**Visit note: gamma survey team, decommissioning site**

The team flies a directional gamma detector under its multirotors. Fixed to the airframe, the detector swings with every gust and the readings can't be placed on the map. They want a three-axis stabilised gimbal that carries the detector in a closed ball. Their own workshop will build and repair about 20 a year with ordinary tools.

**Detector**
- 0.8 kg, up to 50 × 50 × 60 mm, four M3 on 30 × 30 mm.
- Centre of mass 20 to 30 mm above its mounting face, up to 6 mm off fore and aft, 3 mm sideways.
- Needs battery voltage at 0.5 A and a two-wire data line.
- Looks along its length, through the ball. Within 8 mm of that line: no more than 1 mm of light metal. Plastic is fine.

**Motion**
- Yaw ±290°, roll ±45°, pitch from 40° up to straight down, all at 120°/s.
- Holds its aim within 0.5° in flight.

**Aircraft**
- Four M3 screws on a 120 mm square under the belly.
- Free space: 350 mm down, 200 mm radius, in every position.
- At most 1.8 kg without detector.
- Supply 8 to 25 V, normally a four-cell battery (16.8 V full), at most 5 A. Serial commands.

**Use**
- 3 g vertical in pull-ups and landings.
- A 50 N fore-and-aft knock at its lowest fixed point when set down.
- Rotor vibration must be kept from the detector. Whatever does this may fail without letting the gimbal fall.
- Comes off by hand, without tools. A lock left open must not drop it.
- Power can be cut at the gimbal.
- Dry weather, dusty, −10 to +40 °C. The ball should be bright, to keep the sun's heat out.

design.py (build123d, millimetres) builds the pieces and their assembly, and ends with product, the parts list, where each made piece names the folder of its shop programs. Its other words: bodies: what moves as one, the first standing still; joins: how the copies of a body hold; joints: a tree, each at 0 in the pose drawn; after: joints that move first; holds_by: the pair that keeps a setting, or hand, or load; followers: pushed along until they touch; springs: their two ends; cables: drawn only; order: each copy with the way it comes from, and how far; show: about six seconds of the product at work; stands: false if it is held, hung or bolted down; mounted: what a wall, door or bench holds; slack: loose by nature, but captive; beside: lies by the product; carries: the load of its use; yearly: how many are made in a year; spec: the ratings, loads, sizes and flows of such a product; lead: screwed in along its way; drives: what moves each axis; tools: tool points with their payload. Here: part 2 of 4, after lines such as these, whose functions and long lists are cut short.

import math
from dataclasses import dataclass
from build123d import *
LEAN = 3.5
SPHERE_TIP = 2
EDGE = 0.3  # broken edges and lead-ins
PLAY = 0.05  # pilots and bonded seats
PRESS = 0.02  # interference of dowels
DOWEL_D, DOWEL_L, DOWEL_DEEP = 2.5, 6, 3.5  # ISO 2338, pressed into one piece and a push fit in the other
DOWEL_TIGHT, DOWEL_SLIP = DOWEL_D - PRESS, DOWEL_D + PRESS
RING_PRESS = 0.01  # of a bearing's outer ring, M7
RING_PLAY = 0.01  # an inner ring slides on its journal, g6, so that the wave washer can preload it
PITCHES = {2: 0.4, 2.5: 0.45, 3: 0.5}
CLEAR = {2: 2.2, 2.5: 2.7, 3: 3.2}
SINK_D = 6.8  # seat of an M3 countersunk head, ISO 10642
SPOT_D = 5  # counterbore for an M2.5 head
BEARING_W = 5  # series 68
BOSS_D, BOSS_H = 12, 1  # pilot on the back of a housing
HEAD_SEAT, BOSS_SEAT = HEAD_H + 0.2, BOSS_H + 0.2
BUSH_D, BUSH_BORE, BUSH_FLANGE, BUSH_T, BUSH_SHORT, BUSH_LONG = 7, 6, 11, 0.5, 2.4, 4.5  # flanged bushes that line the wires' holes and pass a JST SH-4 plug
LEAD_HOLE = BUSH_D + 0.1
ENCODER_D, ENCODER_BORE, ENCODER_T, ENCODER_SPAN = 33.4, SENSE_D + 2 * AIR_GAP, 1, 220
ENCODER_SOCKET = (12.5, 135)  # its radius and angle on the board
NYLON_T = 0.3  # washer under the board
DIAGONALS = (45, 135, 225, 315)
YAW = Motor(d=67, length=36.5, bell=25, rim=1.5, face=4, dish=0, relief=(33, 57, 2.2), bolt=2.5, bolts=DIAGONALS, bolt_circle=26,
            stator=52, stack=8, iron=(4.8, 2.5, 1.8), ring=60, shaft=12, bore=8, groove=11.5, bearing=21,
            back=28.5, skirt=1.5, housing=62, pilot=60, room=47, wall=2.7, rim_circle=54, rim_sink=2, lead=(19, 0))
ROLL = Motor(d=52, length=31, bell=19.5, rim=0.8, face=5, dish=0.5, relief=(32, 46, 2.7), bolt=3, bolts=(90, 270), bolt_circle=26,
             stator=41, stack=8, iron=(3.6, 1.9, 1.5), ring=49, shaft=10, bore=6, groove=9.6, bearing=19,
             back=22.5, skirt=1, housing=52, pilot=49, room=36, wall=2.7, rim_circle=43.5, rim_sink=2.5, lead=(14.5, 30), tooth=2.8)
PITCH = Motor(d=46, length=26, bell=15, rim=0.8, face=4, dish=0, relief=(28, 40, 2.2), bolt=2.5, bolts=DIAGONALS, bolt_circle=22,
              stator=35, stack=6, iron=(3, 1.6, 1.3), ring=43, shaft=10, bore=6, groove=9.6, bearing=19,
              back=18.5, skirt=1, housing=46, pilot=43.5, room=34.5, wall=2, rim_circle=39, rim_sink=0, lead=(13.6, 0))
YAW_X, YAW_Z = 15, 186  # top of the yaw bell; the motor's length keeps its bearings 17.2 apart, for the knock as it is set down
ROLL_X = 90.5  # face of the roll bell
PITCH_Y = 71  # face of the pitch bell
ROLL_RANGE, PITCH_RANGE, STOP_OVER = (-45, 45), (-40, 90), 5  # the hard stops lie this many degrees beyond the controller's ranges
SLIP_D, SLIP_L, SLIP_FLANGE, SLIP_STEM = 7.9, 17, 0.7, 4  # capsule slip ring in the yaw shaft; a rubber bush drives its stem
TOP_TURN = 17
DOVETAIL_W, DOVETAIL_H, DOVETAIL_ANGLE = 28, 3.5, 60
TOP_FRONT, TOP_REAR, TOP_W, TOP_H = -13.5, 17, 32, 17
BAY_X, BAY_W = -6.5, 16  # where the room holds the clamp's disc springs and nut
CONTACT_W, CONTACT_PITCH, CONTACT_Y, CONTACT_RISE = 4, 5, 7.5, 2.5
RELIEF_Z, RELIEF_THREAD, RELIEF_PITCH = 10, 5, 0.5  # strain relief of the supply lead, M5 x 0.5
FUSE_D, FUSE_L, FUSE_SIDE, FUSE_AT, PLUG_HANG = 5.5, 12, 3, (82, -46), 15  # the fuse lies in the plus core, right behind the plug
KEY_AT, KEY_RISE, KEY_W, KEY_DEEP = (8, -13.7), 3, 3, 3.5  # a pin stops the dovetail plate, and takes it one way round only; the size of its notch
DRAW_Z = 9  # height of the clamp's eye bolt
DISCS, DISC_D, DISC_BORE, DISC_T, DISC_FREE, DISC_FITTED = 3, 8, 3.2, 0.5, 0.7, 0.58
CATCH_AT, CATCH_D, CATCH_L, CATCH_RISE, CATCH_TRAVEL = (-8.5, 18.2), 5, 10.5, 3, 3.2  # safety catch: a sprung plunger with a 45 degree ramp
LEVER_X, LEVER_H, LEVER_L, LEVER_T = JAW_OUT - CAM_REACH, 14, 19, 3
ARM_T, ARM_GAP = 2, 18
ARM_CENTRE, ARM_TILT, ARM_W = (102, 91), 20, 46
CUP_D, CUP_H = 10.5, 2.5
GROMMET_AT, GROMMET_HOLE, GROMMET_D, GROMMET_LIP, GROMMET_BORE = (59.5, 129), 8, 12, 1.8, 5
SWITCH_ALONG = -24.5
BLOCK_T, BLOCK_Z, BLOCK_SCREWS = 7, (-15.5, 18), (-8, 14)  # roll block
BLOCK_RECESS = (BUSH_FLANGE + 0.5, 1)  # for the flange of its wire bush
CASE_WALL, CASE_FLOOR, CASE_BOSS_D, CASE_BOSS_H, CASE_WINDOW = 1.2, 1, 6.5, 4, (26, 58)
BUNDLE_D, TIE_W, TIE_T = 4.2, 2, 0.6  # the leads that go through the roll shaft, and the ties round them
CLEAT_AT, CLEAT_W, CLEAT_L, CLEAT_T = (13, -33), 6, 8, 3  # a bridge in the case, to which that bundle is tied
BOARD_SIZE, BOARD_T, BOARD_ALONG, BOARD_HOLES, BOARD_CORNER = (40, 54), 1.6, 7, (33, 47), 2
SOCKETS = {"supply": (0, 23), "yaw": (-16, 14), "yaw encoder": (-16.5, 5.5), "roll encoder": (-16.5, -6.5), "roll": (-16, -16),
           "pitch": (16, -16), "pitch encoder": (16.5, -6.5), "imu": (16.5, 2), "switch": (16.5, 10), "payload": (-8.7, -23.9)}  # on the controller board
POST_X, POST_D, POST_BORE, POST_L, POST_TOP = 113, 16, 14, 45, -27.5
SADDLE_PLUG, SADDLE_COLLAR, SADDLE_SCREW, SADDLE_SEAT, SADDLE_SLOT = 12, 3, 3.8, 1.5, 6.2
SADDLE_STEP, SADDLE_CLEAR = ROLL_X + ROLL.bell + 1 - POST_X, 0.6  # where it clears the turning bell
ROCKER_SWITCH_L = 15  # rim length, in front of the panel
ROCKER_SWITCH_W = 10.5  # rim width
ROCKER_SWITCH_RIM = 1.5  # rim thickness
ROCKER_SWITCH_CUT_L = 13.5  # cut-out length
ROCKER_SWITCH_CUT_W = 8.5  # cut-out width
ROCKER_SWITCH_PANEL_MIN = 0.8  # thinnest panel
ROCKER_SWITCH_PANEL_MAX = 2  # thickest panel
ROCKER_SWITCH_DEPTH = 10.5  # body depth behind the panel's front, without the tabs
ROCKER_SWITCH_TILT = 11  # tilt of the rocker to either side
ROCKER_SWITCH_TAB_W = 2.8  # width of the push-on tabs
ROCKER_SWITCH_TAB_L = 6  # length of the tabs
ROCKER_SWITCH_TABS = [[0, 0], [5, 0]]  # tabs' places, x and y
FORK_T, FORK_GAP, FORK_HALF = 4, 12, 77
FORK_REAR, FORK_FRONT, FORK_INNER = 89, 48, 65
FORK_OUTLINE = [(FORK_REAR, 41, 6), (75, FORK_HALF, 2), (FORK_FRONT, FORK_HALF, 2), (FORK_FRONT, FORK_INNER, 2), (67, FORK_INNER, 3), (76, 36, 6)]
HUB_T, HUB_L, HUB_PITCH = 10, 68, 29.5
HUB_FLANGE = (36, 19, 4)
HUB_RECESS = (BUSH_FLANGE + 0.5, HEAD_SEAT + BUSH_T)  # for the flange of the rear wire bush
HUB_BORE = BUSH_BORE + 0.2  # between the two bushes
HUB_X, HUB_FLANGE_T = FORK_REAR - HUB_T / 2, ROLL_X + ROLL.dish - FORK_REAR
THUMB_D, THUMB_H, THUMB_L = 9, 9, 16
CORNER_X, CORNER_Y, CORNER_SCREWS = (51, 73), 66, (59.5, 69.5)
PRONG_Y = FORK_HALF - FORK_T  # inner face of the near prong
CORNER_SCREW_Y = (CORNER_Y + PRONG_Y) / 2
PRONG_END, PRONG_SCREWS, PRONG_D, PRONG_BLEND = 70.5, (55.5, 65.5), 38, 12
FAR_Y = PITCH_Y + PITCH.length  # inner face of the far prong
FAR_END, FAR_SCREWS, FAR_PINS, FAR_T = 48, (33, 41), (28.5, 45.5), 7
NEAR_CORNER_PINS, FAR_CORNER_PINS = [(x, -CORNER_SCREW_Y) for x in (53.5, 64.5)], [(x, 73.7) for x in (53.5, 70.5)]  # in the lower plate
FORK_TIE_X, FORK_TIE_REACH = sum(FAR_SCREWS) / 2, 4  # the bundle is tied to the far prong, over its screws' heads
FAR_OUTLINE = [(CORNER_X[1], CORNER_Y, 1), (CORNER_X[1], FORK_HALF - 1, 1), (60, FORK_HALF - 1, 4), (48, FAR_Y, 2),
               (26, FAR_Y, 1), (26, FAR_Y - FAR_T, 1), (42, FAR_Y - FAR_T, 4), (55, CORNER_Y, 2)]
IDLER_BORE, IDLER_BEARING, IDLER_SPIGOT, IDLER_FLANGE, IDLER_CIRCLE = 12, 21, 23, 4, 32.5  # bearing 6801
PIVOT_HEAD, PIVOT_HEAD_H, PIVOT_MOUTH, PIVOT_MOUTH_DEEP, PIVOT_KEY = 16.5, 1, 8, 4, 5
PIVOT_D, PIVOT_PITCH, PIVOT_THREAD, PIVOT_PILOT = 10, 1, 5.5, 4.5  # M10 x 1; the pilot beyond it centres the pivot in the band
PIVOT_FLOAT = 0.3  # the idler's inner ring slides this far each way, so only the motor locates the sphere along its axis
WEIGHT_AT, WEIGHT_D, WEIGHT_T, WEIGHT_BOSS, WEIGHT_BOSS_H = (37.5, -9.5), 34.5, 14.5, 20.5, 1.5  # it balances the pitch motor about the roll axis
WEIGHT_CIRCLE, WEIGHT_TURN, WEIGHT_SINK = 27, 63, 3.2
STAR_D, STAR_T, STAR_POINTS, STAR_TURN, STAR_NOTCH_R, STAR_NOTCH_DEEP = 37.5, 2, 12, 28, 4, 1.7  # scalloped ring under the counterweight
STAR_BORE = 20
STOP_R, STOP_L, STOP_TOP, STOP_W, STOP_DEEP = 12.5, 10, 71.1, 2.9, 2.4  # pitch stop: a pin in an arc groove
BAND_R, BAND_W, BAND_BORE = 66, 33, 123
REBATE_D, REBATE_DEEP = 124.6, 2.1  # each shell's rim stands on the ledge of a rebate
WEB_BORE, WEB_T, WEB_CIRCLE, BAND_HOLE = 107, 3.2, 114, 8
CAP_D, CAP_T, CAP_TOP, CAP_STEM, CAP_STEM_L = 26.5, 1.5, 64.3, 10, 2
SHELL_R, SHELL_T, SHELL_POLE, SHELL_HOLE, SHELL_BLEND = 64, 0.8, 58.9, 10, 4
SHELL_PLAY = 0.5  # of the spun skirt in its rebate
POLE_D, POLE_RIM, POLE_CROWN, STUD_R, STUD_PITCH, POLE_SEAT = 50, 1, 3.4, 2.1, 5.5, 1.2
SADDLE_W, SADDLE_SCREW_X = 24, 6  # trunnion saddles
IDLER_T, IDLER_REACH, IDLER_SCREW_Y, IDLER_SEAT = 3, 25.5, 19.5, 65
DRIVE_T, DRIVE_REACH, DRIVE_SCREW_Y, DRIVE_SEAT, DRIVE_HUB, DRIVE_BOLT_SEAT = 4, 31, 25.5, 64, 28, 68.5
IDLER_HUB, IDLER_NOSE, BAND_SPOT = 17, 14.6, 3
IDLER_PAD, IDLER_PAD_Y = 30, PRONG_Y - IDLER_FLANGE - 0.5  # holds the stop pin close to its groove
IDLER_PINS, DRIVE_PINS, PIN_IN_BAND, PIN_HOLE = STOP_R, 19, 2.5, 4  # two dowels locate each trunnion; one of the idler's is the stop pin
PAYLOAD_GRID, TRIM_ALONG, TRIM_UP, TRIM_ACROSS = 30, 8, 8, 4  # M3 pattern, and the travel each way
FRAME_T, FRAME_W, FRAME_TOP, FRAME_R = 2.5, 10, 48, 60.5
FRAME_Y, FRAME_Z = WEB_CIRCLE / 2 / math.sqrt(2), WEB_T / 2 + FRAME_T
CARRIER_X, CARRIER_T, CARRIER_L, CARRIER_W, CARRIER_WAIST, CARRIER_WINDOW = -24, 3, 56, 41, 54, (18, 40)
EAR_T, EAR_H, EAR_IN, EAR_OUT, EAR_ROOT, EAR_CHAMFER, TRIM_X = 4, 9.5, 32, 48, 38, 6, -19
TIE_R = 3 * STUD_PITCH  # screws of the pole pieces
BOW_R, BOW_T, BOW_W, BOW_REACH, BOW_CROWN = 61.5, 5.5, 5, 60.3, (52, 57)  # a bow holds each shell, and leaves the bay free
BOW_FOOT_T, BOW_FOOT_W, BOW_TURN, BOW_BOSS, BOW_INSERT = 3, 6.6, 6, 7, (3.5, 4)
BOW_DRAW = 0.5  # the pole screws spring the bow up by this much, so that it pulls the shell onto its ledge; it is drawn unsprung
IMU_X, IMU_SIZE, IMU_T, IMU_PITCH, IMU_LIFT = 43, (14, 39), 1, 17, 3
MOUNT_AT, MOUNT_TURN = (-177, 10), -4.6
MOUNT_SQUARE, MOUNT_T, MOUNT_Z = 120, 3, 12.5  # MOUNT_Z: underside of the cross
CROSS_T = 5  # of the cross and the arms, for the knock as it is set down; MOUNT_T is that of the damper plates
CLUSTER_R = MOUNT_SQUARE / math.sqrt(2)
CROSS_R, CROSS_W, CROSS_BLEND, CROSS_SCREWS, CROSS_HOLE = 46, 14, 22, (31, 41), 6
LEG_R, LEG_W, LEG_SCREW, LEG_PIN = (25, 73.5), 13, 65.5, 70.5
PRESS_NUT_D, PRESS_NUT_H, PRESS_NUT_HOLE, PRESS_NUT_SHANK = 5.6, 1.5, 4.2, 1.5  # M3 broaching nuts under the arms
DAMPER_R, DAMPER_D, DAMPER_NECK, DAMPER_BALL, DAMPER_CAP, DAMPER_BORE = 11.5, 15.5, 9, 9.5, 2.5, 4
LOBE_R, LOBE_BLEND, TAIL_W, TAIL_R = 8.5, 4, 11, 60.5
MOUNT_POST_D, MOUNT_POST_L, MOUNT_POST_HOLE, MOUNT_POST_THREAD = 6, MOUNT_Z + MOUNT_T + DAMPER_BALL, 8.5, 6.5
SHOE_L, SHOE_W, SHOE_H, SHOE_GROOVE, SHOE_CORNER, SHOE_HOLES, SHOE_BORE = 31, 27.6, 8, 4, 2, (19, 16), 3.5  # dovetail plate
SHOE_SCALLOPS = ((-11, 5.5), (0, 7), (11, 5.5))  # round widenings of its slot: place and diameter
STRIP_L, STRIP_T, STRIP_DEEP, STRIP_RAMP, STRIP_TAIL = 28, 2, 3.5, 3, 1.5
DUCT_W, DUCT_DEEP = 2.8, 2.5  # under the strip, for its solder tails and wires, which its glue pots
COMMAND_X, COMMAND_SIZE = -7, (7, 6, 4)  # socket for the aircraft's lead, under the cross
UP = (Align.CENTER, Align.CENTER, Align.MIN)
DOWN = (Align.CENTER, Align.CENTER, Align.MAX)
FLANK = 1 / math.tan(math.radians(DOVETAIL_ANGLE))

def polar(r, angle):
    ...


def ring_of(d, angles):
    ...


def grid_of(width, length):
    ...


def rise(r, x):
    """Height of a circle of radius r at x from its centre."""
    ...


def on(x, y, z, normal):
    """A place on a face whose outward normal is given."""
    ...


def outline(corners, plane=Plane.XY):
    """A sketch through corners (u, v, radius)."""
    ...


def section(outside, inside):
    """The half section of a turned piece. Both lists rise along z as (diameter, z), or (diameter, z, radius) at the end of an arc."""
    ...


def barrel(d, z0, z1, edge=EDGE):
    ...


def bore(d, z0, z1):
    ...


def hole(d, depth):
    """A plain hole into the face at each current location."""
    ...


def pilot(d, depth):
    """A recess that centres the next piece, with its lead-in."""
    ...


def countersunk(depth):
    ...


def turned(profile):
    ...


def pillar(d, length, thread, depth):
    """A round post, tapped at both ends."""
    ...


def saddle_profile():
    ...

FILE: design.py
def saddle_slot():
    with BuildSketch(Plane.XY.offset(-SADDLE_SEAT)) as sketch:
        SlotCenterPoint((SADDLE_SCREW + 2, 0), (SADDLE_SCREW, 0), SADDLE_SLOT)
    return sketch.sketch


def make_post_saddle():
    """Plugs the post and seats on the roll housing; its front clears the turning bell."""
    with BuildPart() as part:
        revolve(section(*saddle_profile()), Axis.Z)
        with Locations((0, 0, -POST_TOP)):
            Cylinder(ROLL.housing / 2, POST_D + 2, rotation=(0, 90, 0), mode=Mode.SUBTRACT)
        with Locations((SADDLE_STEP, 0, -POST_TOP)):
            Cylinder(ROLL.d / 2 + SADDLE_CLEAR, POST_D, rotation=(0, 90, 0), align=DOWN, mode=Mode.SUBTRACT)
        with Locations((SADDLE_SCREW, 0, SADDLE_COLLAR)):
            hole(CLEAR[3], SADDLE_PLUG)
        extrude(saddle_slot(), SADDLE_PLUG, dir=(0, 0, -1), mode=Mode.SUBTRACT)
    return part.part


def make_rocker_switch_housing():
    with BuildPart() as housing:
        with Locations((0, 0, ROCKER_SWITCH_RIM / 2)):
            Box(ROCKER_SWITCH_L, ROCKER_SWITCH_W, ROCKER_SWITCH_RIM)
        fillet(housing.edges().filter_by(Axis.Z), 1)
        chamfer(housing.faces().sort_by(Axis.Z)[-1].edges(), 0.5)
        with Locations((0, 0, -ROCKER_SWITCH_DEPTH / 2)):
            Box(ROCKER_SWITCH_CUT_L - 0.3, ROCKER_SWITCH_CUT_W - 0.3, ROCKER_SWITCH_DEPTH)
        with BuildSketch(Plane.XZ):  # snap wedges at both ends; their slopes take every panel thickness
            end = ROCKER_SWITCH_CUT_L / 2 - 0.2
            Polygon((end, -ROCKER_SWITCH_PANEL_MIN), (end + 0.75, -ROCKER_SWITCH_PANEL_MAX - 0.4), (end, -ROCKER_SWITCH_DEPTH * 0.65), align=None)
            mirror(about=Plane.YZ)
        extrude(amount=ROCKER_SWITCH_CUT_W * 0.22, both=True)
        with Locations((0, 0, -2.5 - ROCKER_SWITCH_L / 10)):  # well for the rocker
            Box(ROCKER_SWITCH_CUT_L - 2.3, ROCKER_SWITCH_CUT_W - 1.7, ROCKER_SWITCH_L, align=(Align.CENTER, Align.CENTER, Align.MIN), mode=Mode.SUBTRACT)
        with Locations(Location((0, 0, ROCKER_SWITCH_RIM / 2), (90, 0, 0))):
            Cylinder(0.65, ROCKER_SWITCH_CUT_W - 0.8, mode=Mode.SUBTRACT)  # the rocker's pivots snap in here
        with Locations(*[(x, y, -ROCKER_SWITCH_DEPTH - ROCKER_SWITCH_TAB_L / 2) for x, y in ROCKER_SWITCH_TABS]):
            Box(0.8, ROCKER_SWITCH_TAB_W, ROCKER_SWITCH_TAB_L)
        with Locations(*[Location((x, y, -ROCKER_SWITCH_DEPTH - ROCKER_SWITCH_TAB_L * 0.6), (0, 90, 0)) for x, y in ROCKER_SWITCH_TABS]):
            Cylinder(ROCKER_SWITCH_TAB_W / 7, 2, mode=Mode.SUBTRACT)
    return housing.part


def make_rocker_switch_rocker():
    r, slope = ROCKER_SWITCH_CUT_L / 2 - 1.3, math.tan(math.radians(ROCKER_SWITCH_TILT))
    top = ROCKER_SWITCH_RIM / 2 + 0.3  # height of the V's bottom above the pivot
    with BuildPart() as level:
        with BuildSketch(Plane.XZ):
            Circle(r)
            Polygon((0, top), (r, top + r * slope), (r, -2), (-r, -2), (-r, top + r * slope), align=None, mode=Mode.INTERSECT)
        extrude(amount=ROCKER_SWITCH_CUT_W / 2 - 1, both=True)
        with Locations(Location((0, 0, 0), (90, 0, 0))):
            Cylinder(0.6, ROCKER_SWITCH_CUT_W - 0.9)
        with BuildSketch(Plane(Location((0.55 * r, 0, top + 0.55 * r * slope), (0, -ROCKER_SWITCH_TILT, 0)))):
            Rectangle(r * 0.4, 0.6)  # I: on
        extrude(amount=-0.2, mode=Mode.SUBTRACT)
        with BuildSketch(Plane(Location((-0.55 * r, 0, top + 0.55 * r * slope), (0, ROCKER_SWITCH_TILT, 0)))):
            Circle(r * 0.2)  # O: off
            Circle(r * 0.2 - 0.5, mode=Mode.SUBTRACT)
        extrude(amount=-0.2, mode=Mode.SUBTRACT)
    with BuildPart() as rocker:
        with Locations(Location((0, 0, ROCKER_SWITCH_RIM / 2), (0, -ROCKER_SWITCH_TILT, 0))):
            add(level.part)
    return rocker.part


def make_grommet():
    lip = 0.6
    outside = [*barrel(GROMMET_D, -ARM_T - GROMMET_LIP, -ARM_T, lip), *bore(GROMMET_HOLE, -ARM_T, 0), *barrel(GROMMET_D, 0, GROMMET_LIP, lip)]
    return turned((outside, bore(GROMMET_BORE, -ARM_T - GROMMET_LIP, GROMMET_LIP)))


def make_wire_bush(length):
    end = BUSH_T - length
    return turned(([(BUSH_D - 2 * EDGE, end), (BUSH_D, end + 0.5), (BUSH_D, 0), *bore(BUSH_FLANGE, 0, BUSH_T)], [*bore(BUSH_BORE, end, 0), (BUSH_BORE + 2 * BUSH_T, BUSH_T)]))


def make_cup_washer():
    with BuildPart() as part:
        revolve(section([(CUP_D, 0), (CUP_D, 1), (SINK_D + 1.2, CUP_H)], bore(0, 0, CUP_H)), Axis.Z)
        with Locations((0, 0, CUP_H)):
            countersunk(CUP_H)
    return part.part


TIE_HEAD = (2.4, 3.2, 3.2)


def make_cable_tie():
    with BuildPart() as part:
        revolve(section(bore(BUNDLE_D + 2 * TIE_T, -TIE_W / 2, TIE_W / 2), bore(BUNDLE_D, -TIE_W / 2, TIE_W / 2)), Axis.Z)
        with Locations((BUNDLE_D / 2 + 1.3, 0, 0)):
            Box(*TIE_HEAD)
    return part.part


def make_anchor_tie(wide, deep, reach):
    """A cable tie round a bar and the bundle, whose middle lies at reach from the bar's face."""
    slope = math.atan2(wide / 2, reach) - math.asin(BUNDLE_D / 2 / math.hypot(wide / 2, reach))
    held = outline([(-deep, -wide / 2, 0), (0, -wide / 2, 0), (wide / 2 / math.tan(slope), 0, BUNDLE_D / 2), (0, wide / 2, 0), (-deep, wide / 2, 0)])
    with BuildPart() as part:
        with BuildSketch():
            offset(held, TIE_T)
            add(held, mode=Mode.SUBTRACT)
        extrude(amount=TIE_W / 2, both=True)
        with Locations(Location((-deep / 2, wide / 2 + 1.3, 0), (0, 0, 90))):
            Box(*TIE_HEAD)
    return part.part


# Fork

FORK_SCREWS = [(HUB_X, y) for y in (-HUB_PITCH, HUB_PITCH)] + [(x, side * CORNER_SCREW_Y) for side in (-1, 1) for x in CORNER_SCREWS]
CENTRE_SCREW, CENTRE_SPOT = (HUB_X, 0), (6.2, 0.7)  # a short screw on a spot face stops short of the wires


def make_fork_plate():
    with BuildPart() as part:
        with BuildSketch():
            add(outline(FORK_OUTLINE + [(x, -y, r) for x, y, r in reversed(FORK_OUTLINE)]))
            with Locations(*FORK_SCREWS, CENTRE_SCREW):
                Circle(CLEAR[3] / 2, mode=Mode.SUBTRACT)
        extrude(amount=FORK_T)
        with Locations((*CENTRE_SCREW, FORK_T)):
            hole(*CENTRE_SPOT)
    return part.part


def make_lower_fork_plate():
    """It lies face down."""
    with BuildPart() as part:
        add(make_fork_plate())
        with Locations(*[(x, -y, FORK_T) for x, y in NEAR_CORNER_PINS + FAR_CORNER_PINS]):
            hole(DOWEL_SLIP, FORK_T)
    return part.part


def make_fork_hub():
    """Like the roll motor, it has x upward and z along the roll axis; z = 0 lies on the bell."""
    depth = HUB_T + HUB_FLANGE_T
    with BuildPart() as part:
        with BuildSketch():
            RectangleRounded(HUB_FLANGE[1], HUB_FLANGE[0], HUB_FLANGE[2])
        extrude(amount=-HUB_FLANGE_T)
        with BuildSketch(Plane.XY.offset(-HUB_FLANGE_T)):
            RectangleRounded(FORK_GAP, HUB_L, 1)
        extrude(amount=-HUB_T)
        pilot(ROLL.head, HEAD_SEAT)
        hole(*HUB_RECESS)
        hole(HUB_BORE, depth)
        with Locations((0, 0, -HUB_RECESS[1]), on(0, 0, -depth, (0, 0, -1))):
            hole(LEAD_HOLE, BUSH_SHORT)
        with Locations(*ring_of(ROLL.bolt_circle, ROLL.bolts)):
            hole(CLEAR[3], depth)
        with Locations(*[on(FORK_GAP / 2, y, -HUB_FLANGE_T - HUB_T / 2, (1, 0, 0)) for y in (-HUB_PITCH, 0, HUB_PITCH)]):
            hole(3, FORK_GAP)
    return part.part


def make_near_corner():
    with BuildPart() as part:
        with BuildSketch():
            with Locations((sum(CORNER_X) / 2, -CORNER_SCREW_Y)):
                RectangleRounded(CORNER_X[1] - CORNER_X[0], PRONG_Y - CORNER_Y, 0.5)
            with Locations(*[(x, -CORNER_SCREW_Y) for x in CORNER_SCREWS]):
                Circle(1.5, mode=Mode.SUBTRACT)
        extrude(amount=FORK_GAP / 2, both=True)
        with Locations(*[on(x, -PRONG_Y, 0, (0, -1, 0)) for x in PRONG_SCREWS]):
            hole(3, PRONG_Y - CORNER_Y)
        with Locations(*[on(x, y, -FORK_GAP / 2, (0, 0, -1)) for x, y in NEAR_CORNER_PINS]):
            hole(DOWEL_TIGHT, DOWEL_DEEP)
    return part.part


def make_far_corner():
    with BuildPart() as part:
        with BuildSketch():
            add(outline(FAR_OUTLINE))
            with Locations(*[(x, CORNER_SCREW_Y) for x in CORNER_SCREWS]):
                Circle(1.5, mode=Mode.SUBTRACT)
        extrude(amount=FORK_GAP / 2, both=True)
        with Locations(*[on(x, FAR_Y, 0, (0, 1, 0)) for x in FAR_SCREWS]):
            hole(3, FAR_T + 3)
        with Locations(*[on(x, y, -FORK_GAP / 2, (0, 0, -1)) for x, y in FAR_CORNER_PINS], *[on(x, FAR_Y, 0, (0, 1, 0)) for x in FAR_PINS]):
            hole(DOWEL_TIGHT, DOWEL_DEEP)
    return part.part


def prong_sketch(d, end, screws):
    with BuildSketch() as sketch:
        Circle(d / 2)
        Rectangle(end, FORK_GAP - 0.1, align=(Align.MIN, Align.CENTER))
        corners = sketch.vertices().filter_by(lambda v: abs(v.Y) > 1).group_by(Axis.X)
        fillet(corners[0], PRONG_BLEND)
        fillet(sketch.vertices().group_by(Axis.X)[-1], 1)
        with Locations(*[(x, 0) for x in screws]):
            Circle(CLEAR[3] / 2, mode=Mode.SUBTRACT)
    return sketch.sketch


IDLER_SCREWS = ring_of(IDLER_CIRCLE, range(0, 360, 90))
WEIGHT_HOLES = ring_of(WEIGHT_CIRCLE, range(WEIGHT_TURN, 360, 90))
WEIGHT_SCREWS = [(WEIGHT_AT[0] + x, WEIGHT_AT[1] + z) for x, z in WEIGHT_HOLES[:2]]


def make_near_prong():
    with BuildPart() as part:
        with BuildSketch():
            add(prong_sketch(PRONG_D, PRONG_END, PRONG_SCREWS))
            Circle(IDLER_SPIGOT / 2, mode=Mode.SUBTRACT)
            with Locations(*IDLER_SCREWS, *WEIGHT_SCREWS):
                Circle(CLEAR[2.5] / 2, mode=Mode.SUBTRACT)
        extrude(amount=FORK_T)
    return part.part


def make_far_prong():
    with BuildPart() as part:
        with BuildSketch():
            add(prong_sketch(PITCH.housing, FAR_END, FAR_SCREWS))
            Circle(BOSS_D / 2, mode=Mode.SUBTRACT)
            with Locations(*[(x, 0) for x in FAR_PINS]):
                Circle(DOWEL_SLIP / 2, mode=Mode.SUBTRACT)
            with Locations(polar(*PITCH.lead)):
                Circle(LEAD_HOLE / 2, mode=Mode.SUBTRACT)
            with Locations(*ring_of(PITCH.rim_circle, DIAGONALS)):
                Circle(CLEAR[2.5] / 2, mode=Mode.SUBTRACT)
        extrude(amount=FORK_T)
    return part.part


def idler_profile():
    spigot, seat, seat_z, land = IDLER_SPIGOT - 2 * PLAY, IDLER_BEARING - RING_PRESS, FORK_T - BEARING_W, IDLER_BEARING - 2
    outside = [(PRONG_D - 2 * EDGE, -IDLER_FLANGE), (PRONG_D, EDGE - IDLER_FLANGE), (PRONG_D, 0), (spigot, 0), (spigot, FORK_T - EDGE), (spigot - 2 * EDGE, FORK_T)]
    return outside, [(land, -IDLER_FLANGE), (land, seat_z), (seat, seat_z), (seat, FORK_T - EDGE), (seat + 2 * EDGE, FORK_T)]


def stop_groove():
    low, high = PITCH_RANGE[0] - STOP_OVER, PITCH_RANGE[1] + STOP_OVER
    with BuildSketch(Plane.XY.offset(-IDLER_FLANGE)) as sketch:
        SlotArc(CenterArc((0, 0), STOP_R, low - 90 - SPHERE_TIP, high - low, mode=Mode.PRIVATE), STOP_W)
    return sketch.sketch


def make_idler_housing():
    with BuildPart() as part:
        revolve(section(*idler_profile()), Axis.Z)
        with Locations(*IDLER_SCREWS):
            hole(2.5, IDLER_FLANGE)
        extrude(stop_groove(), STOP_DEEP, dir=(0, 0, 1), mode=Mode.SUBTRACT)
    return part.part


PIVOT_JOURNAL = BEARING_W + 2 * PIVOT_FLOAT
PIVOT_L = PIVOT_JOURNAL + PIVOT_THREAD + PIVOT_PILOT
PIVOT_RELIEF = (8.6, 1.5)  # thread run-out: diameter and width


def pivot_profile():
    relief_d, relief_w = PIVOT_RELIEF
    relief_z, thread_z, step_z = -PIVOT_JOURNAL, PIVOT_PILOT - PIVOT_L, PIVOT_HEAD_H - PIVOT_MOUTH_DEEP
    nose, journal = BAND_HOLE - PRESS, IDLER_BORE - RING_PLAY
    outside = [(nose - 2 * EDGE, -PIVOT_L), (nose, EDGE - PIVOT_L), (nose, thread_z), (relief_d, thread_z), (PIVOT_D, thread_z + 0.7), (PIVOT_D, relief_z - relief_w),
               (relief_d, relief_z - relief_w), (relief_d, relief_z), (journal - EDGE, relief_z), (journal, relief_z + EDGE / 2), (journal, 0),
               (PIVOT_HEAD, 0), (PIVOT_HEAD, PIVOT_HEAD_H - EDGE), (PIVOT_HEAD - 2 * EDGE, PIVOT_HEAD_H)]
    inside = [(PIVOT_KEY, -PIVOT_L), (PIVOT_KEY, step_z), (PIVOT_MOUTH, step_z), (PIVOT_MOUTH, PIVOT_HEAD_H - EDGE), (PIVOT_MOUTH + 2 * EDGE, PIVOT_HEAD_H)]
    return outside, inside


def make_idler_pivot():
    with BuildPart() as part:
        revolve(section(*pivot_profile()), Axis.Z)
        with BuildSketch():  # for a 5 mm key
            RegularPolygon(PIVOT_KEY / 2 + PLAY, 6, major_radius=False)
        extrude(amount=-PIVOT_L, mode=Mode.SUBTRACT)
    return part.part


def weight_profile():
    top = WEIGHT_T + WEIGHT_BOSS_H
    return [*barrel(WEIGHT_D, 0, WEIGHT_T, 0.5), (WEIGHT_BOSS, WEIGHT_T), (WEIGHT_BOSS, top - EDGE), (WEIGHT_BOSS - 2 * EDGE, top)], bore(0, 0, top)


WEIGHT_THREAD = 5


def make_counterweight():
    with BuildPart() as part:
        revolve(section(*weight_profile()), Axis.Z)
        with Locations(*[on(x, y, 0, (0, 0, -1)) for x, y in WEIGHT_HOLES]):
            hole(2.5, WEIGHT_THREAD)
            hole(2.5 - PITCHES[2.5], WEIGHT_T)
        with Locations(*[(x, y, WEIGHT_T) for x, y in WEIGHT_HOLES]):
            Cone(0, WEIGHT_SINK / 2, WEIGHT_SINK / 2, align=DOWN, mode=Mode.SUBTRACT)
    return part.part


def make_weight_ring():
    with BuildPart() as part:
        with BuildSketch():
            Circle(STAR_D / 2)
            with PolarLocations(STAR_D / 2 - STAR_NOTCH_DEEP + STAR_NOTCH_R, STAR_POINTS, STAR_TURN):
                Circle(STAR_NOTCH_R, mode=Mode.SUBTRACT)
            Circle(STAR_BORE / 2, mode=Mode.SUBTRACT)
            with Locations(*WEIGHT_HOLES):
                Circle(CLEAR[2.5] / 2, mode=Mode.SUBTRACT)
        extrude(amount=STAR_T)
    return part.part


# Sphere

def band_profile():
    half, web_z = BAND_W / 2, WEB_T / 2
    edge_d, ledge = 2 * rise(BAND_R, half - EDGE), half - REBATE_DEEP
    outside = [(edge_d - 3 * EDGE, -half), (edge_d, EDGE - half), (2 * BAND_R, 0, BAND_R), (edge_d, half - EDGE, BAND_R), (edge_d - 3 * EDGE, half)]
    inside = [(REBATE_D + 2 * EDGE, -half), (REBATE_D, EDGE - half), (REBATE_D, -ledge), (BAND_BORE, -ledge), (BAND_BORE, web_z - WEB_T), (WEB_BORE, web_z - WEB_T),
              (WEB_BORE, web_z), (BAND_BORE, web_z), (BAND_BORE, ledge), (REBATE_D, ledge), (REBATE_D, half - EDGE), (REBATE_D + 2 * EDGE, half)]
    return outside, inside


def spot_height(across):
    """Floor of the spot face that lets a drill start on the band's slope."""
    return round(rise(BAND_R, math.hypot(SADDLE_SCREW_X, across) + BAND_SPOT / 2), 1) - 0.1


def pin_height(across):
    """Floor of the spot face at a trunnion's dowel."""
    return round(rise(BAND_R, across + BAND_SPOT / 2), 1) - 0.1


TRUNNION_SIDES = ((1, IDLER_SCREW_Y, IDLER_PINS), (-1, DRIVE_SCREW_Y, DRIVE_PINS))
BOW_SCREWS = ring_of(WEB_CIRCLE, (BOW_TURN, 180 - BOW_TURN))
WEB_SCREWS = ring_of(WEB_CIRCLE, DIAGONALS) + [(x, side * y) for x, y in BOW_SCREWS for side in (1, -1)]


def make_band():
    """It has x upward and y toward the idler."""
    with BuildPart() as part:
        revolve(section(*band_profile()), Axis.Z)
        with Locations(on(BAND_R + 1, 0, 0, (1, 0, 0))):
            hole(BAND_W + 4, BAND_R + 1 - CAP_TOP)
            hole(CAP_D, BAND_R + 1 - CAP_TOP + CAP_T)
            hole(CAP_STEM, BAND_R + 1 - CAP_TOP + CAP_T + CAP_STEM_L + 0.5)
        for side, across, pins in TRUNNION_SIDES:
            with Locations(on(0, side * BAND_R, 0, (0, side, 0))):
                hole(BAND_HOLE, BAND_R / 2)
            with Locations(*[on(x, side * BAND_R, 0, (0, side, 0)) for x in (-pins, pins)]):
                hole(BAND_SPOT, BAND_R - pin_height(pins))
                hole(DOWEL_SLIP, BAND_R - pin_height(pins) + PIN_HOLE)
            with Locations(*[on(x, side * BAND_R, z, (0, side, 0)) for x, z in grid_of(2 * across, 2 * SADDLE_SCREW_X)]):
                hole(BAND_SPOT, BAND_R - spot_height(across))
                hole(2.5, BAND_R / 4)
        with Locations(*[(x, y, WEB_T / 2) for x, y in WEB_SCREWS]):
            hole(2.5, WEB_T)
    return part.part


def cap_profile():
    stem, disc, low = CAP_STEM - PLAY, CAP_D - 0.4, -CAP_T - CAP_STEM_L
    return [(stem - 2 * EDGE, low), (stem, low + EDGE), (stem, -CAP_T), *barrel(disc, -CAP_T, 0)], bore(0, low, 0)


def make_cap():
    return turned(cap_profile())


def trunnion_profile(thick, reach, hub, inside):
    """A saddle that fits the band, about the sphere's centre, with its hub."""
    top = BAND_R + thick
    hole_d = inside[0][0]
    outside = [(2 * reach, rise(BAND_R, reach)), (2 * reach, rise(top, reach)), (hub[0][0], rise(top, hub[0][0] / 2), top), *hub]
    return outside, [outside[0], (hole_d, rise(BAND_R, hole_d / 2), BAND_R), *inside]


IDLER_Y = FORK_HALF - BEARING_W - PIVOT_FLOAT  # the trunnion's nose, on which the pivot's shoulder seats


def idler_trunnion_profile():
    hub = [(IDLER_PAD, IDLER_PAD_Y), (IDLER_HUB, IDLER_PAD_Y), (IDLER_HUB, IDLER_Y - 0.7), (IDLER_NOSE, IDLER_Y - 0.7), (IDLER_NOSE, IDLER_Y)]
    return trunnion_profile(IDLER_T, IDLER_REACH, hub, [(PIVOT_D, IDLER_Y)])


def drive_trunnion_profile():
    floor = PITCH_Y - HEAD_SEAT
    inside = [(BAND_HOLE, floor), (PITCH.head, floor), (PITCH.head, PITCH_Y - EDGE), (PITCH.head + 2 * EDGE, PITCH_Y)]
    return trunnion_profile(DRIVE_T, DRIVE_REACH, [(DRIVE_HUB, PITCH_Y)], inside)


def trunnion(profile, across, seat, pins):
    with BuildPart() as part:
        revolve(section(*profile), Axis.Z)
        Box(SADDLE_W, 2 * BAND_R, 4 * BAND_R, mode=Mode.INTERSECT)
        with Locations(*[(x, y, IDLER_Y) for x, y in grid_of(2 * SADDLE_SCREW_X, 2 * across)]):
            hole(SPOT_D, IDLER_Y - seat)
            hole(CLEAR[2.5], BAND_R / 2)
        with Locations((0, -pins, IDLER_Y), (0, pins, IDLER_Y)):
            hole(DOWEL_TIGHT, BAND_R / 2)
    return part.part


def make_idler_trunnion():
    return trunnion(idler_trunnion_profile(), IDLER_SCREW_Y, IDLER_SEAT, IDLER_PINS)


def make_drive_trunnion():
    with BuildPart() as part:
        add(trunnion(drive_trunnion_profile(), DRIVE_SCREW_Y, DRIVE_SEAT, DRIVE_PINS))
        with Locations(*[on(x, y, DRIVE_SEAT, (0, 0, -1)) for x, y in ring_of(PITCH.bolt_circle, PITCH.bolts)]):
            hole(SPOT_D, DRIVE_BOLT_SEAT - DRIVE_SEAT)
            hole(CLEAR[2.5], PITCH_Y - DRIVE_SEAT)
    return part.part


SHELL_CENTRE = SHELL_POLE - SHELL_T  # the shell's z runs inward from the inside of its flat
BOW_TOP = SHELL_CENTRE - BOW_DRAW


def shell_curve(offset):
    """The shell from its centre hole to its rim, offset outward from its inside."""
    r, blend = SHELL_R - SHELL_T, SHELL_BLEND
    flat = rise(r - blend, SHELL_CENTRE - blend)
    grow = (r + offset) / (r - blend)
    skirt = (REBATE_D - SHELL_PLAY) / 2 - SHELL_T + offset
    return [(SHELL_HOLE, -offset), (2 * flat, -offset), (2 * flat * grow, SHELL_CENTRE - (SHELL_CENTRE - blend) * grow, blend + offset),
            (2 * skirt, SHELL_CENTRE - rise(r + offset, skirt), r + offset), (2 * skirt, SHELL_CENTRE - BAND_W / 2 + REBATE_DEEP)]


def make_shell():
    with BuildPart() as part:
        revolve(section(shell_curve(SHELL_T), shell_curve(0)), Axis.Z)
        with Locations((-TIE_R, 0), (TIE_R, 0)):
            hole(CLEAR[2.5], SHELL_T)
    return part.part


def make_pole_piece():
    dome = ((POLE_D / 2) ** 2 + (POLE_CROWN - POLE_RIM) ** 2) / (2 * (POLE_CROWN - POLE_RIM))
    spigot, low = SHELL_HOLE - 0.4, -SHELL_T - 0.7
    studs = [(i * STUD_PITCH, j * STUD_PITCH) for i in range(-4, 5) for j in range(-4, 5) if math.hypot(i, j) < 4.2 and (abs(i), j) != (3, 0)]
    with BuildPart() as part:
        revolve(section([(spigot, low), (spigot, 0), (POLE_D, 0), (POLE_D, POLE_RIM), (1, POLE_CROWN, dome)], bore(0, low, POLE_CROWN)), Axis.Z)
        with Locations(*[(x, y, POLE_CROWN - dome + rise(dome, math.hypot(x, y)) + 0.2) for x, y in studs]):
            Sphere(STUD_R, arc_size1=-35)
        with Locations((-TIE_R, 0, 2 * POLE_CROWN), (TIE_R, 0, 2 * POLE_CROWN)):
            hole(SPOT_D + 0.2, 2 * POLE_CROWN - POLE_SEAT)
            hole(CLEAR[2.5] + 0.2, 2 * POLE_CROWN)
    return part.part


IMU_SCREWS = ring_of(IMU_PITCH, (90, 270))


def make_carrier_frame():
    """An upturned U on the band's web. Its legs carry the payload carrier, its bridge the inertial sensor."""
    opening, bridge = 2 * FRAME_Y - FRAME_W, FRAME_TOP - FRAME_W
    with BuildPart() as part:
        with BuildSketch():
            Rectangle(2 * FRAME_TOP, 2 * FRAME_Y + FRAME_W)
            Circle(FRAME_R, mode=Mode.INTERSECT)
            with Locations((bridge - FRAME_R, 0)):
                RectangleRounded(2 * FRAME_R, opening, 2, mode=Mode.SUBTRACT)
            with Locations((TRIM_X, -FRAME_Y), (TRIM_X, FRAME_Y)):
                SlotCenterToCenter(2 * TRIM_UP, CLEAR[3], mode=Mode.SUBTRACT)
            for d, places in ((CLEAR[2.5], ring_of(WEB_CIRCLE, DIAGONALS)), (CLEAR[2], [(IMU_X + x, y) for x, y in IMU_SCREWS])):
                with Locations(*places):
                    Circle(d / 2, mode=Mode.SUBTRACT)
        extrude(amount=FRAME_T)
    return part.part


def ear_slots():
    with BuildSketch(Plane.XY.offset(FRAME_Z)) as sketch:
        with Locations((TRIM_X, -FRAME_Y), (TRIM_X, FRAME_Y)):
            SlotCenterToCenter(2 * TRIM_ACROSS, CLEAR[3], rotation=90)
    return sketch.sketch


def ear_chamfer(side):
    """It lets the carrier go to the ends of its slots inside the band."""
    under = CARRIER_X - CARRIER_T
    return [(under, side * (EAR_OUT - EAR_CHAMFER)), (under + EAR_CHAMFER, side * EAR_OUT), (under, side * EAR_OUT)]


def carrier_plan():
    back = FRAME_Z + EAR_T
    half = [(CARRIER_W / 2, -CARRIER_L / 2, 4), (CARRIER_WAIST / 2, FRAME_Z, 3.5), (EAR_OUT, FRAME_Z, 0), (EAR_OUT, back, 0), (EAR_ROOT, back, 3.5), (CARRIER_W / 2, CARRIER_L / 2, 4)]
    return outline(half + [(-y, z, r) for y, z, r in reversed(half)], Plane.YZ.offset(CARRIER_X))


def make_payload_carrier():
    """A tray with an ear at each side."""
    floor = Plane.YZ.offset(CARRIER_X)
    with BuildPart() as part:
        extrude(carrier_plan(), CARRIER_T, dir=(-1, 0, 0))
        with BuildSketch(floor):
            RectangleRounded(*CARRIER_WINDOW, 4)
            with GridLocations(PAYLOAD_GRID, 0, 2, 1):
                SlotCenterToCenter(PAYLOAD_GRID + 2 * TRIM_ALONG, CLEAR[3], rotation=90)
        extrude(amount=-CARRIER_T, mode=Mode.SUBTRACT)
        with BuildSketch(floor):
            with Locations(*[(side * (EAR_IN + EAR_OUT) / 2, FRAME_Z + EAR_T / 2) for side in (-1, 1)]):
                Rectangle(EAR_OUT - EAR_IN, EAR_T)
        extrude(amount=EAR_H)
        extrude(ear_slots(), EAR_T, dir=(0, 0, 1), mode=Mode.SUBTRACT)
        for side in (-1, 1):
            extrude(outline([(x, y, 0) for x, y in ear_chamfer(side)]), CARRIER_L / 2, both=True, mode=Mode.SUBTRACT)
    return part.part


def make_tie_bow():
    """It stands on the band's web, with its screws to one side, so that the two bows' screws miss each other."""
    under, crown = BOW_CROWN
    with BuildPart() as part:
        with BuildSketch(Plane.XZ):
            Circle(BOW_R)
            Circle(BOW_R - BOW_T, mode=Mode.SUBTRACT)
            with Locations((0, under)):
                Rectangle(2 * rise(BOW_R, crown), crown - under, align=UP[1:])
            with Locations((0, WEB_T / 2)):
                Rectangle(2 * BOW_REACH, crown - WEB_T / 2, align=UP[1:], mode=Mode.INTERSECT)
        extrude(amount=BOW_W / 2, both=True)
        with BuildSketch(Plane.XY.offset(WEB_T / 2)):
            for x, y in BOW_SCREWS:
                SlotCenterPoint((x, (y + 1) / 2), (x, y), BOW_FOOT_W)
            with Locations(*BOW_SCREWS):
                Circle(CLEAR[2.5] / 2, mode=Mode.SUBTRACT)
        extrude(amount=BOW_FOOT_T)
        with Locations((-TIE_R, 0, BOW_TOP), (TIE_R, 0, BOW_TOP)):
            Cylinder(BOW_BOSS / 2, BOW_TOP - under, align=DOWN)
            hole(BOW_INSERT[0], BOW_TOP - under)
    return part.part


def make_imu_board():
    with BuildPart() as part:
        with BuildSketch():
            RectangleRounded(*IMU_SIZE, BOARD_CORNER)
            with Locations(*IMU_SCREWS):
                Circle(CLEAR[2] / 2, mode=Mode.SUBTRACT)
        extrude(amount=IMU_T)
    return part.part


# Damper mount

DAMPERS = ring_of(2 * DAMPER_R, (0, 120, 240))

CROSS_HOLES = [polar(r, a) for a in DIAGONALS for r in CROSS_SCREWS]


def make_mount_cross():
    with BuildPart() as part:
        with BuildSketch() as sketch:
            for angle in DIAGONALS[:2]:
                RectangleRounded(2 * CROSS_R, CROSS_W, 3, rotation=angle)
            fillet(sketch.vertices().sort_by_distance((0, 0, 0))[:4], CROSS_BLEND)
            with Locations(*CROSS_HOLES, *grid_of(*SHOE_HOLES)):
                Circle(CLEAR[3] / 2, mode=Mode.SUBTRACT)
            Circle(CROSS_HOLE / 2, mode=Mode.SUBTRACT)
        extrude(amount=CROSS_T)
    return part.part


def make_mount_arm():
    with BuildPart() as part:
        with BuildSketch():
            with Locations((sum(LEG_R) / 2, 0)):
                SlotOverall(LEG_R[1] - LEG_R[0], LEG_W)
            with Locations(*[(r, 0) for r in (*CROSS_SCREWS, LEG_SCREW)]):
                Circle(PRESS_NUT_HOLE / 2, mode=Mode.SUBTRACT)
            with Locations((LEG_PIN, 0)):  # dowel
                Circle((DOWEL_D + PLAY) / 2, mode=Mode.SUBTRACT)
        extrude(amount=CROSS_T)
    return part.part


def damper_sketch(lobe, tail):
    """Three lobes with round waists between them; the tail points to the middle of the mount."""
    half_x, half_y = polar(DAMPER_R, 60)
    waist = half_x + rise(lobe + LOBE_BLEND, half_y)
    waists = ring_of(2 * waist, (60, 180, 300))
    with BuildSketch() as sketch:
        Polygon(*[p for pair in zip(DAMPERS, waists) for p in pair], align=None)
        with Locations(*waists):
            Circle(LOBE_BLEND, mode=Mode.SUBTRACT)
        with Locations(*DAMPERS):
            Circle(lobe)
        if tail:
            with Locations((-tail / 2, 0)):
                SlotOverall(tail, TAIL_W)
            fillet(sketch.vertices().filter_by(lambda v: abs(abs(v.Y) - TAIL_W / 2) < 1e-3 and v.X < 0).group_by(Axis.X)[-1], LOBE_BLEND / 2)
        with Locations(*DAMPERS):
            Circle(DAMPER_NECK / 2, mode=Mode.SUBTRACT)
    return sketch.sketch


def make_lower_damper_plate():
    with BuildPart() as part:
        with BuildSketch():
            add(damper_sketch(LOBE_R + 0.5, CLUSTER_R - TAIL_R))
            for x, d in ((CLUSTER_R, MOUNT_POST_HOLE), (LEG_SCREW, CLEAR[3]), (LEG_PIN, DOWEL_D + PLAY)):
                with Locations((x - CLUSTER_R, 0)):
                    Circle(d / 2, mode=Mode.SUBTRACT)
        extrude(amount=MOUNT_T)
    return part.part


def make_upper_damper_plate():
    with BuildPart() as part:
        with BuildSketch():
            add(damper_sketch(LOBE_R, 0))
            Circle(CLEAR[3] / 2, mode=Mode.SUBTRACT)
        extrude(amount=MOUNT_T)
    return part.part


def make_mount_post():
    return pillar(MOUNT_POST_D, MOUNT_POST_L, 3, MOUNT_POST_THREAD)


def make_damper():
    """Bought. Its origin lies in the middle of the ball."""
    ball, neck = DAMPER_BALL / 2, DAMPER_BALL / 2 + MOUNT_T
    top, waist, crown = neck + DAMPER_CAP, DAMPER_D - 4, DAMPER_D - 7
    outside = [(crown, -top), (DAMPER_D, -neck - 0.5, 5), (DAMPER_D, -neck), (DAMPER_NECK, -neck), (DAMPER_NECK, -ball), (waist, -ball), (waist, ball, 6.6),
               (DAMPER_NECK, ball), (DAMPER_NECK, neck), (DAMPER_D, neck), (DAMPER_D, neck + 0.5), (crown, top, 5)]
    inside = [(DAMPER_BORE, -top), (DAMPER_BORE, 1.5 - ball), (waist - 2, 1.5 - ball), (waist - 2, ball - 1.5, 4.5), (DAMPER_BORE, ball - 1.5), (DAMPER_BORE, top)]
    return turned((outside, inside))


SHOE_ROOT = DOVETAIL_W / 2 - SHOE_GROOVE * FLANK  # its flanks are those of the clamp


def open_slot(end, y, wide):
    """A slot that comes in at the plate's leading end, and ends at x = end."""
    with BuildSketch(Plane.XY.offset(SHOE_H)) as sketch:
        start = -SHOE_L / 2 - 2 * wide
        with Locations(((start + end) / 2, y)):
            SlotOverall(end - start, wide)
    return sketch.sketch


def key_notch():
    return open_slot(KEY_AT[1] + DOWEL_D / 2, KEY_AT[0], KEY_W)


def strip_slot():
    return open_slot(STRIP_L / 2, 0, CONTACT_W)


def wire_duct():
    with BuildSketch(Plane.XY.offset(SHOE_H - STRIP_DEEP)) as sketch:
        SlotCenterPoint(((CONTACT_Y + CONTACT_PITCH) / 2, 0), (0, 0), DUCT_W)
    return sketch.sketch


def make_dovetail_plate():
    groove = [(DOVETAIL_W / 2, SHOE_H, 0), (SHOE_ROOT, SHOE_H - SHOE_GROOVE, 0), (DOVETAIL_W / 2, SHOE_H - SHOE_GROOVE, 0)]
    with BuildPart() as part:
        with BuildSketch():
            RectangleRounded(SHOE_L, SHOE_W, SHOE_CORNER)
            with Locations(*grid_of(*SHOE_HOLES)):
                Circle(1.5, mode=Mode.SUBTRACT)
            Circle(SHOE_BORE / 2, mode=Mode.SUBTRACT)
        extrude(amount=SHOE_H)
        for side in (-1, 1):
            extrude(outline([(side * y, z, r) for y, z, r in groove], Plane.YZ), SHOE_L, both=True, mode=Mode.SUBTRACT)
        for slot, deep in ((strip_slot(), STRIP_DEEP), (wire_duct(), DUCT_DEEP), (key_notch(), KEY_DEEP)):
            extrude(slot, deep, dir=(0, 0, -1), mode=Mode.SUBTRACT)
        for x, d in SHOE_SCALLOPS:
            with Locations((x, 0, SHOE_H)):
                hole(d, STRIP_DEEP)
    return part.part


def make_contact_strip():
    with BuildPart() as part:
        with BuildSketch():
            SlotOverall(STRIP_L - 2 * PLAY, CONTACT_W - 2 * PLAY)
        extrude(amount=STRIP_T - 0.2)
        ramp = [(-STRIP_L / 2, STRIP_T / 4, 0), (STRIP_RAMP - STRIP_L / 2, STRIP_T, 0), (-STRIP_L / 2, STRIP_T, 0)]
        extrude(outline(ramp, Plane.XZ), CONTACT_W, both=True, mode=Mode.SUBTRACT)
        with Locations((CONTACT_Y, 0)):
            with GridLocations(CONTACT_PITCH, 0, 3, 1):
                Cylinder(1.1, STRIP_T, align=UP)
                Cylinder(0.4, STRIP_TAIL, align=DOWN)
    return part.part


def make_command_socket():
    """Bought. Its wires come in at x = 0."""
    long, wide, high = COMMAND_SIZE
    with BuildPart() as part:
        Box(long, wide, high, align=(Align.MAX, Align.CENTER, Align.MAX))
        with Locations((-long, 0, -high / 2)):
            Box(long, wide - 1.6, high - 1.4, mode=Mode.SUBTRACT)
    return part.part


# Standard parts

KEYS = {"cap": {2: 1.5, 2.5: 2, 3: 2.5}, "button": {2.5: 1.5, 3: 2}, "sunk": {3: 2}, "set": {3: 1.5}, "thumb": {3: 2.5}}


def make_screw(head, d, length):
    """ISO 4762 cap, ISO 7380 button, ISO 10642 countersunk, ISO 4026 set, or knurled."""
    shank = [(d - 0.7, -length), (d, 0.35 - length)]
    if head == "button":
        wide, high = {2.5: (4.7, 1.4), 3: (5.7, 1.65)}[d]
        top = [(d, 0), (wide, 0), (wide, 0.25), (0.48 * wide, high, wide / 2)]
    elif head == "sunk":
        high, top = 0, [(d, -1.9), (6.7, -0.05), (6.7, 0)]
    elif head == "set":
        high, top = 0, [(d, 0)]
    elif head == "thumb":
        high, top = THUMB_H, [(d, 0), (THUMB_D, 0), (THUMB_D, THUMB_H - 2), (THUMB_D - 3, THUMB_H - 1.5), (THUMB_D - 3, THUMB_H)]
    else:
        wide, high = {2: 3.8, 2.5: 4.5, 3: 5.5}[d], d
        top = [(d, 0), (wide, 0), (wide, 0.9 * d), (wide - 0.2 * d, d)]
    with BuildPart() as part:
        revolve(section(shank + top, bore(0, -length, high)), Axis.Z)
        with BuildSketch(Plane.XY.offset(high)):
            RegularPolygon(KEYS[head][d] / 2, 6, major_radius=False)
        extrude(amount=-0.4 * d, mode=Mode.SUBTRACT)
        if head == "thumb":
            with PolarLocations(THUMB_D / 2, 14):
                Cylinder(0.5, THUMB_H, align=UP, mode=Mode.SUBTRACT)
    return part.part


def make_nut(d, flats, high):
    with BuildPart() as part:
        with BuildSketch():
            RegularPolygon(flats / 2, 6, major_radius=False)
            Circle(d / 2, mode=Mode.SUBTRACT)
        extrude(amount=high)
    return part.part


def make_lock_nut():
    """ISO 10511, M3."""
    with BuildPart() as part:
        add(make_nut(3, 5.5, 2.4))
        revolve(section([(5.2, 2.4), (5.2, 3.6), (4.4, 4)], bore(3, 2.4, 4)), Axis.Z)
    return part.part


def make_press_nut():
    """Its knurled shank is drawn at the size of the hole that it cuts into."""
    return turned(([*bore(PRESS_NUT_HOLE, -PRESS_NUT_SHANK, 0), *bore(PRESS_NUT_D, 0, PRESS_NUT_H)], bore(3, -PRESS_NUT_SHANK, PRESS_NUT_H)))


def make_sleeve(d, inside, length):
    return turned((bore(d, 0, length), bore(inside, 0, length)))


def make_insert(size, d, length):
    return turned((bore(d, -length, 0), bore(size, -length, 0)))


def make_dowel(d, length):
    return turned((barrel(d, 0, length, d / 10), bore(0, 0, length)))


# Places

GIMBAL = Pos(0, 0, BAND_R) * Rot(0, -LEAN, 0)
AT_YAW = GIMBAL * Plane((YAW_X, 0, YAW_Z), (1, 0, 0), (0, 0, -1)).location
AT_ROLL = GIMBAL * Plane((ROLL_X, 0, 0), (0, 0, 1), (1, 0, 0)).location
AT_PITCH = GIMBAL * Plane((0, PITCH_Y, 0), (1, 0, 0), (0, 1, 0)).location
AT_TOP = GIMBAL * Pos(YAW_X, 0, YAW_Z) * Rot(0, 0, TOP_TURN)
AT_LEVER = AT_TOP * Pos(LEVER_X, 0, DRAW_Z)
AT_RELIEF = AT_TOP * on(TOP_REAR, 0, RELIEF_Z, (1, 0, 0))
AT_DRAW = AT_TOP * Plane((BAY_X, 0, DRAW_Z), (0, 0, 1), (1, 0, 0)).location
AT_CATCH = AT_TOP * Pos(*CATCH_AT, 0)
AT_FUSE = AT_TOP * Pos(FUSE_AT[0], 0, FUSE_AT[1]) * Rot(0, -PLUG_HANG, 0)
AT_PLUG = AT_FUSE * Pos(0, 0, -FUSE_L)
NEAR = GIMBAL * Plane.XZ.location  # x and z as in the outlines, facing the idler's side
FAR = GIMBAL * Plane((0, 0, 0), (1, 0, 0), (0, 1, 0)).location
AT_CASE = NEAR * Pos(*ARM_CENTRE, -ARM_GAP / 2) * Rot(0, 0, ARM_TILT)
AT_BOARD = AT_CASE * Pos(0, BOARD_ALONG, CASE_BOSS_H)
ARM_FACE = ARM_GAP / 2 + ARM_T
AT_SWITCH = AT_CASE * Pos(0, SWITCH_ALONG, ARM_GAP + ARM_T)
AT_POST = GIMBAL * Pos(POST_X, 0, POST_TOP)
SPHERE = GIMBAL * Rot(0, SPHERE_TIP, 0)
AT_BAND = SPHERE * Plane((0, 0, 0), (0, 0, 1), (1, 0, 0)).location
AT_IDLER, AT_DRIVE = NEAR * Rot(0, 0, -SPHERE_TIP), FAR * Rot(0, 0, SPHERE_TIP)
FLIP = Rot(180, 0, 0)
POLES_OUT = [AT_BAND, AT_BAND * FLIP]
AT_IMU = AT_BAND * Pos(IMU_X, 0, WEB_T / 2 - IMU_LIFT) * FLIP
DISC_STACK = [AT_DRAW * (Pos(0, 0, (k + 1) * DISC_FITTED) * FLIP if k % 2 else Pos(0, 0, k * DISC_FITTED)) for k in range(DISCS)]
DOWELS = [*[GIMBAL * Pos(x, y, -(FORK_GAP + DOWEL_L) / 2) for x, y in NEAR_CORNER_PINS + FAR_CORNER_PINS], *[FAR * Pos(x, 0, FAR_Y - DOWEL_L / 2) for x in FAR_PINS],
          *[frame * Pos(0, y, pin_height(abs(y)) - PIN_IN_BAND) for frame, y in ((AT_IDLER, IDLER_PINS), (AT_DRIVE, -DRIVE_PINS), (AT_DRIVE, DRIVE_PINS))]]
MOUNT = Pos(*MOUNT_AT, MOUNT_Z) * Rot(0, 0, MOUNT_TURN)
AT_SHOE = MOUNT * Pos(0, 0, CROSS_T)
LEGS = [MOUNT * Rot(0, 0, a) for a in DIAGONALS]
CLUSTERS = [leg * Pos(CLUSTER_R, 0, 0) for leg in LEGS]
MOTORS = [(YAW, AT_YAW), (ROLL, AT_ROLL), (PITCH, AT_PITCH)]
BEARINGS = [[place * Pos(0, 0, z) for z in (m.front_z, m.rear_z)] for m, place in MOTORS]
SHORT_BUSHES = [AT_YAW * Pos(*polar(*YAW.lead), YAW.floor_z) * FLIP, AT_ROLL * Pos(0, 0, ROLL.dish - HUB_RECESS[1]), AT_ROLL * Pos(0, 0, FORK_REAR - HUB_T - ROLL_X) * FLIP]
LONG_BUSHES = [AT_ROLL * Pos(0, 0, ROLL.length + BLOCK_T - BLOCK_RECESS[1]), AT_ROLL * Pos(0, 0, ROLL.floor_z) * FLIP,
               AT_PITCH * Pos(0, 0, PITCH.length + BOSS_H), AT_PITCH * Pos(*polar(*PITCH.lead), PITCH.length + FORK_T)]
ENCODERS = [place * Pos(0, 0, m.back + NYLON_T) * Rot(0, 0, m.lead[1]) for m, place in MOTORS]


def both_sides(places, z):
    """Places on the arm's near face, then those on its far face."""
    return [NEAR * Pos(x, y, z) for x, y in places] + [NEAR * Pos(x, y, -z) * FLIP for x, y in places]


def point(frame, x=0, y=0, z=0):
    return [round(v, 3) for v in (frame * Pos(x, y, z)).position]


def way(frame, x=0, y=0, z=0):
    return [round(v, 6) for v in ((frame * Pos(x, y, z)).position - frame.position).normalized()]


def copies(name, first, last=None):
    """Copies 1 to first, or first to last."""
    return [f"{name}-{k}" for k in (range(first, last + 1) if last else range(1, first + 1))]


# Cable ways. A way is a list of corners, each with the body that carries it.

def corners(body, frame, *places):
    return [(body, (frame * Pos(*place)).position) for place in places]


def rounded(route, radius):
    """Stations (body, place, direction) along a way: its ends, and the start, middle and end of each bend."""
    legs = [b[1] - a[1] for a, b in zip(route, route[1:])]
    ways = [leg.normalized() for leg in legs]
    turns = [0, *[math.tan(math.radians(u.get_angle(v)) / 2) for u, v in zip(ways, ways[1:])], 0]
    room = [0.98 * leg.length / max(a + b, 1e-6) for leg, a, b in zip(legs, turns, turns[1:])]
    stations = [(*route[0], ways[0])]
    for k, (body, place) in enumerate(route[1:-1], 1):
        u, v, r = ways[k - 1], ways[k], min(radius, room[k - 1], room[k])
        middle = place + (v - u).normalized() * r * (math.hypot(1, turns[k]) - 1)
        stations += [(body, place - u * r * turns[k], u), (body, middle, (u + v).normalized()), (body, place + v * r * turns[k], v)]
    return [*stations, (*route[-1], ways[-1])]


def strand(route, side):
    """A lead that lies in a bundle, at a fixed distance from the bundle's middle."""
    ways = [(b[1] - a[1]).normalized() for a, b in zip(route, route[1:])]
    side, shifted = Vector(side), []
    for (body, place), u, v in zip(route, [ways[0], *ways], [*ways, ways[-1]]):
        side -= u * (side.dot(u + v) / u.dot(u + v))
        shifted.append((body, place + side))
        side -= v * side.dot(v)
    return shifted


def from_socket(name, height, *onward):
    """Out of a socket on the controller, up to a height over the board, and on at that height."""
    return corners("arm", AT_BOARD, (*SOCKETS[name], BOARD_T + 0.5), *[(x, y, BOARD_T + height) for x, y in (SOCKETS[name], *onward)])


def in_motor(k, body, *places):
    """Corners as radius, angle from the lead hole, and z."""
    m, frame = MOTORS[k]
    return corners(body, frame, *[(*polar(r, m.lead[1] + angle), z) for r, angle, z in places])


def to_encoder(k, body):
    z = MOTORS[k][0].back + NYLON_T + ENCODER_T + 1.2
    return in_motor(k, body, (11, 52, z), (10.5, 92, z), (*ENCODER_SOCKET, z))


SUPPLY_LEAD = (corners("plug", AT_PLUG, (0, 0, 0)) + corners("plug", AT_FUSE, (0, 0, 15)) + corners("plug", AT_TOP, (63, 0, -10), (47, 0, 5), (37, 0, RELIEF_Z))
               + corners("top", AT_TOP, (1.4, 0, RELIEF_Z), (1.4, 0, -1.5), (1, 0, SLIP_L - YAW.end_z)))
SLEEVE_BEND = [rounded(SUPPLY_LEAD, 40)[k] for k in (8, 10, 11)]
SERVICE_LOOP = corners("arm", GIMBAL, (80, -3.5, 127.5), (71, -2, 128), (61, 0, 114.5), (52, -3, 107), (42, -9, 108), (39.5, -15, 118), (47, -18.5, 127.5),
                       (GROMMET_AT[0], -19.5, GROMMET_AT[1]), (GROMMET_AT[0], 0, GROMMET_AT[1]), (42, -1, 133), (36, -1, 141))
ROLL_WAY = corners("arm", GIMBAL, (103, -1, 56), (105.5, -2, 42), (104, -6, 30.5), (110, -12.5, 29))
FORK_TIE_Y = FAR_Y + FORK_T + FORK_TIE_REACH
REAR_LOOP = (corners("arm", AT_CASE, *[(CLEAT_AT[0], CLEAT_AT[1] + y, ARM_GAP / 2) for y in (CLEAT_L / 2, -CLEAT_L)])
             + corners("arm", GIMBAL, (133, 0, 49.5), (151, 0, 37.5), (164, 0, 24), (169.5, 0, 12), (162, 0, 3), (152.5, 0, 1.6), (143, 0, 1.5), (132, 0, 0))
             + corners("fork", GIMBAL, (80, 0, 0.1), (73, 0, 0), (73, 10, -8), (73, 19, -7), (74.5, 33, -1), (80, 50, 0), (77, 80, 0), (63, 84, 0), (55, FORK_TIE_Y, 0), (29, FORK_TIE_Y, 0)))
TIES_AT = [rounded(REAR_LOOP, 30)[12], rounded(REAR_LOOP, 30)[20], rounded(SERVICE_LOOP, 14)[14]]

if __name__ == "__main__":
    cap_m2x4, cap_m3x8 = make_screw("cap", 2, 4), make_screw("cap", 3, 8)
    cap_m3x10, cap_m3x12 = make_screw("cap", 3, 10), make_screw("cap", 3, 12)
    cap_m25x6, cap_m25x10 = make_screw("cap", 2.5, 6), make_screw("cap", 2.5, 10)
    button_m25x6, button_m25x8, button_m25x10 = (make_screw("button", 2.5, length) for length in (6, 8, 10))
    button_m3x6, button_m3x8, button_m3x10 = (make_screw("button", 3, length) for length in (6, 8, 10))
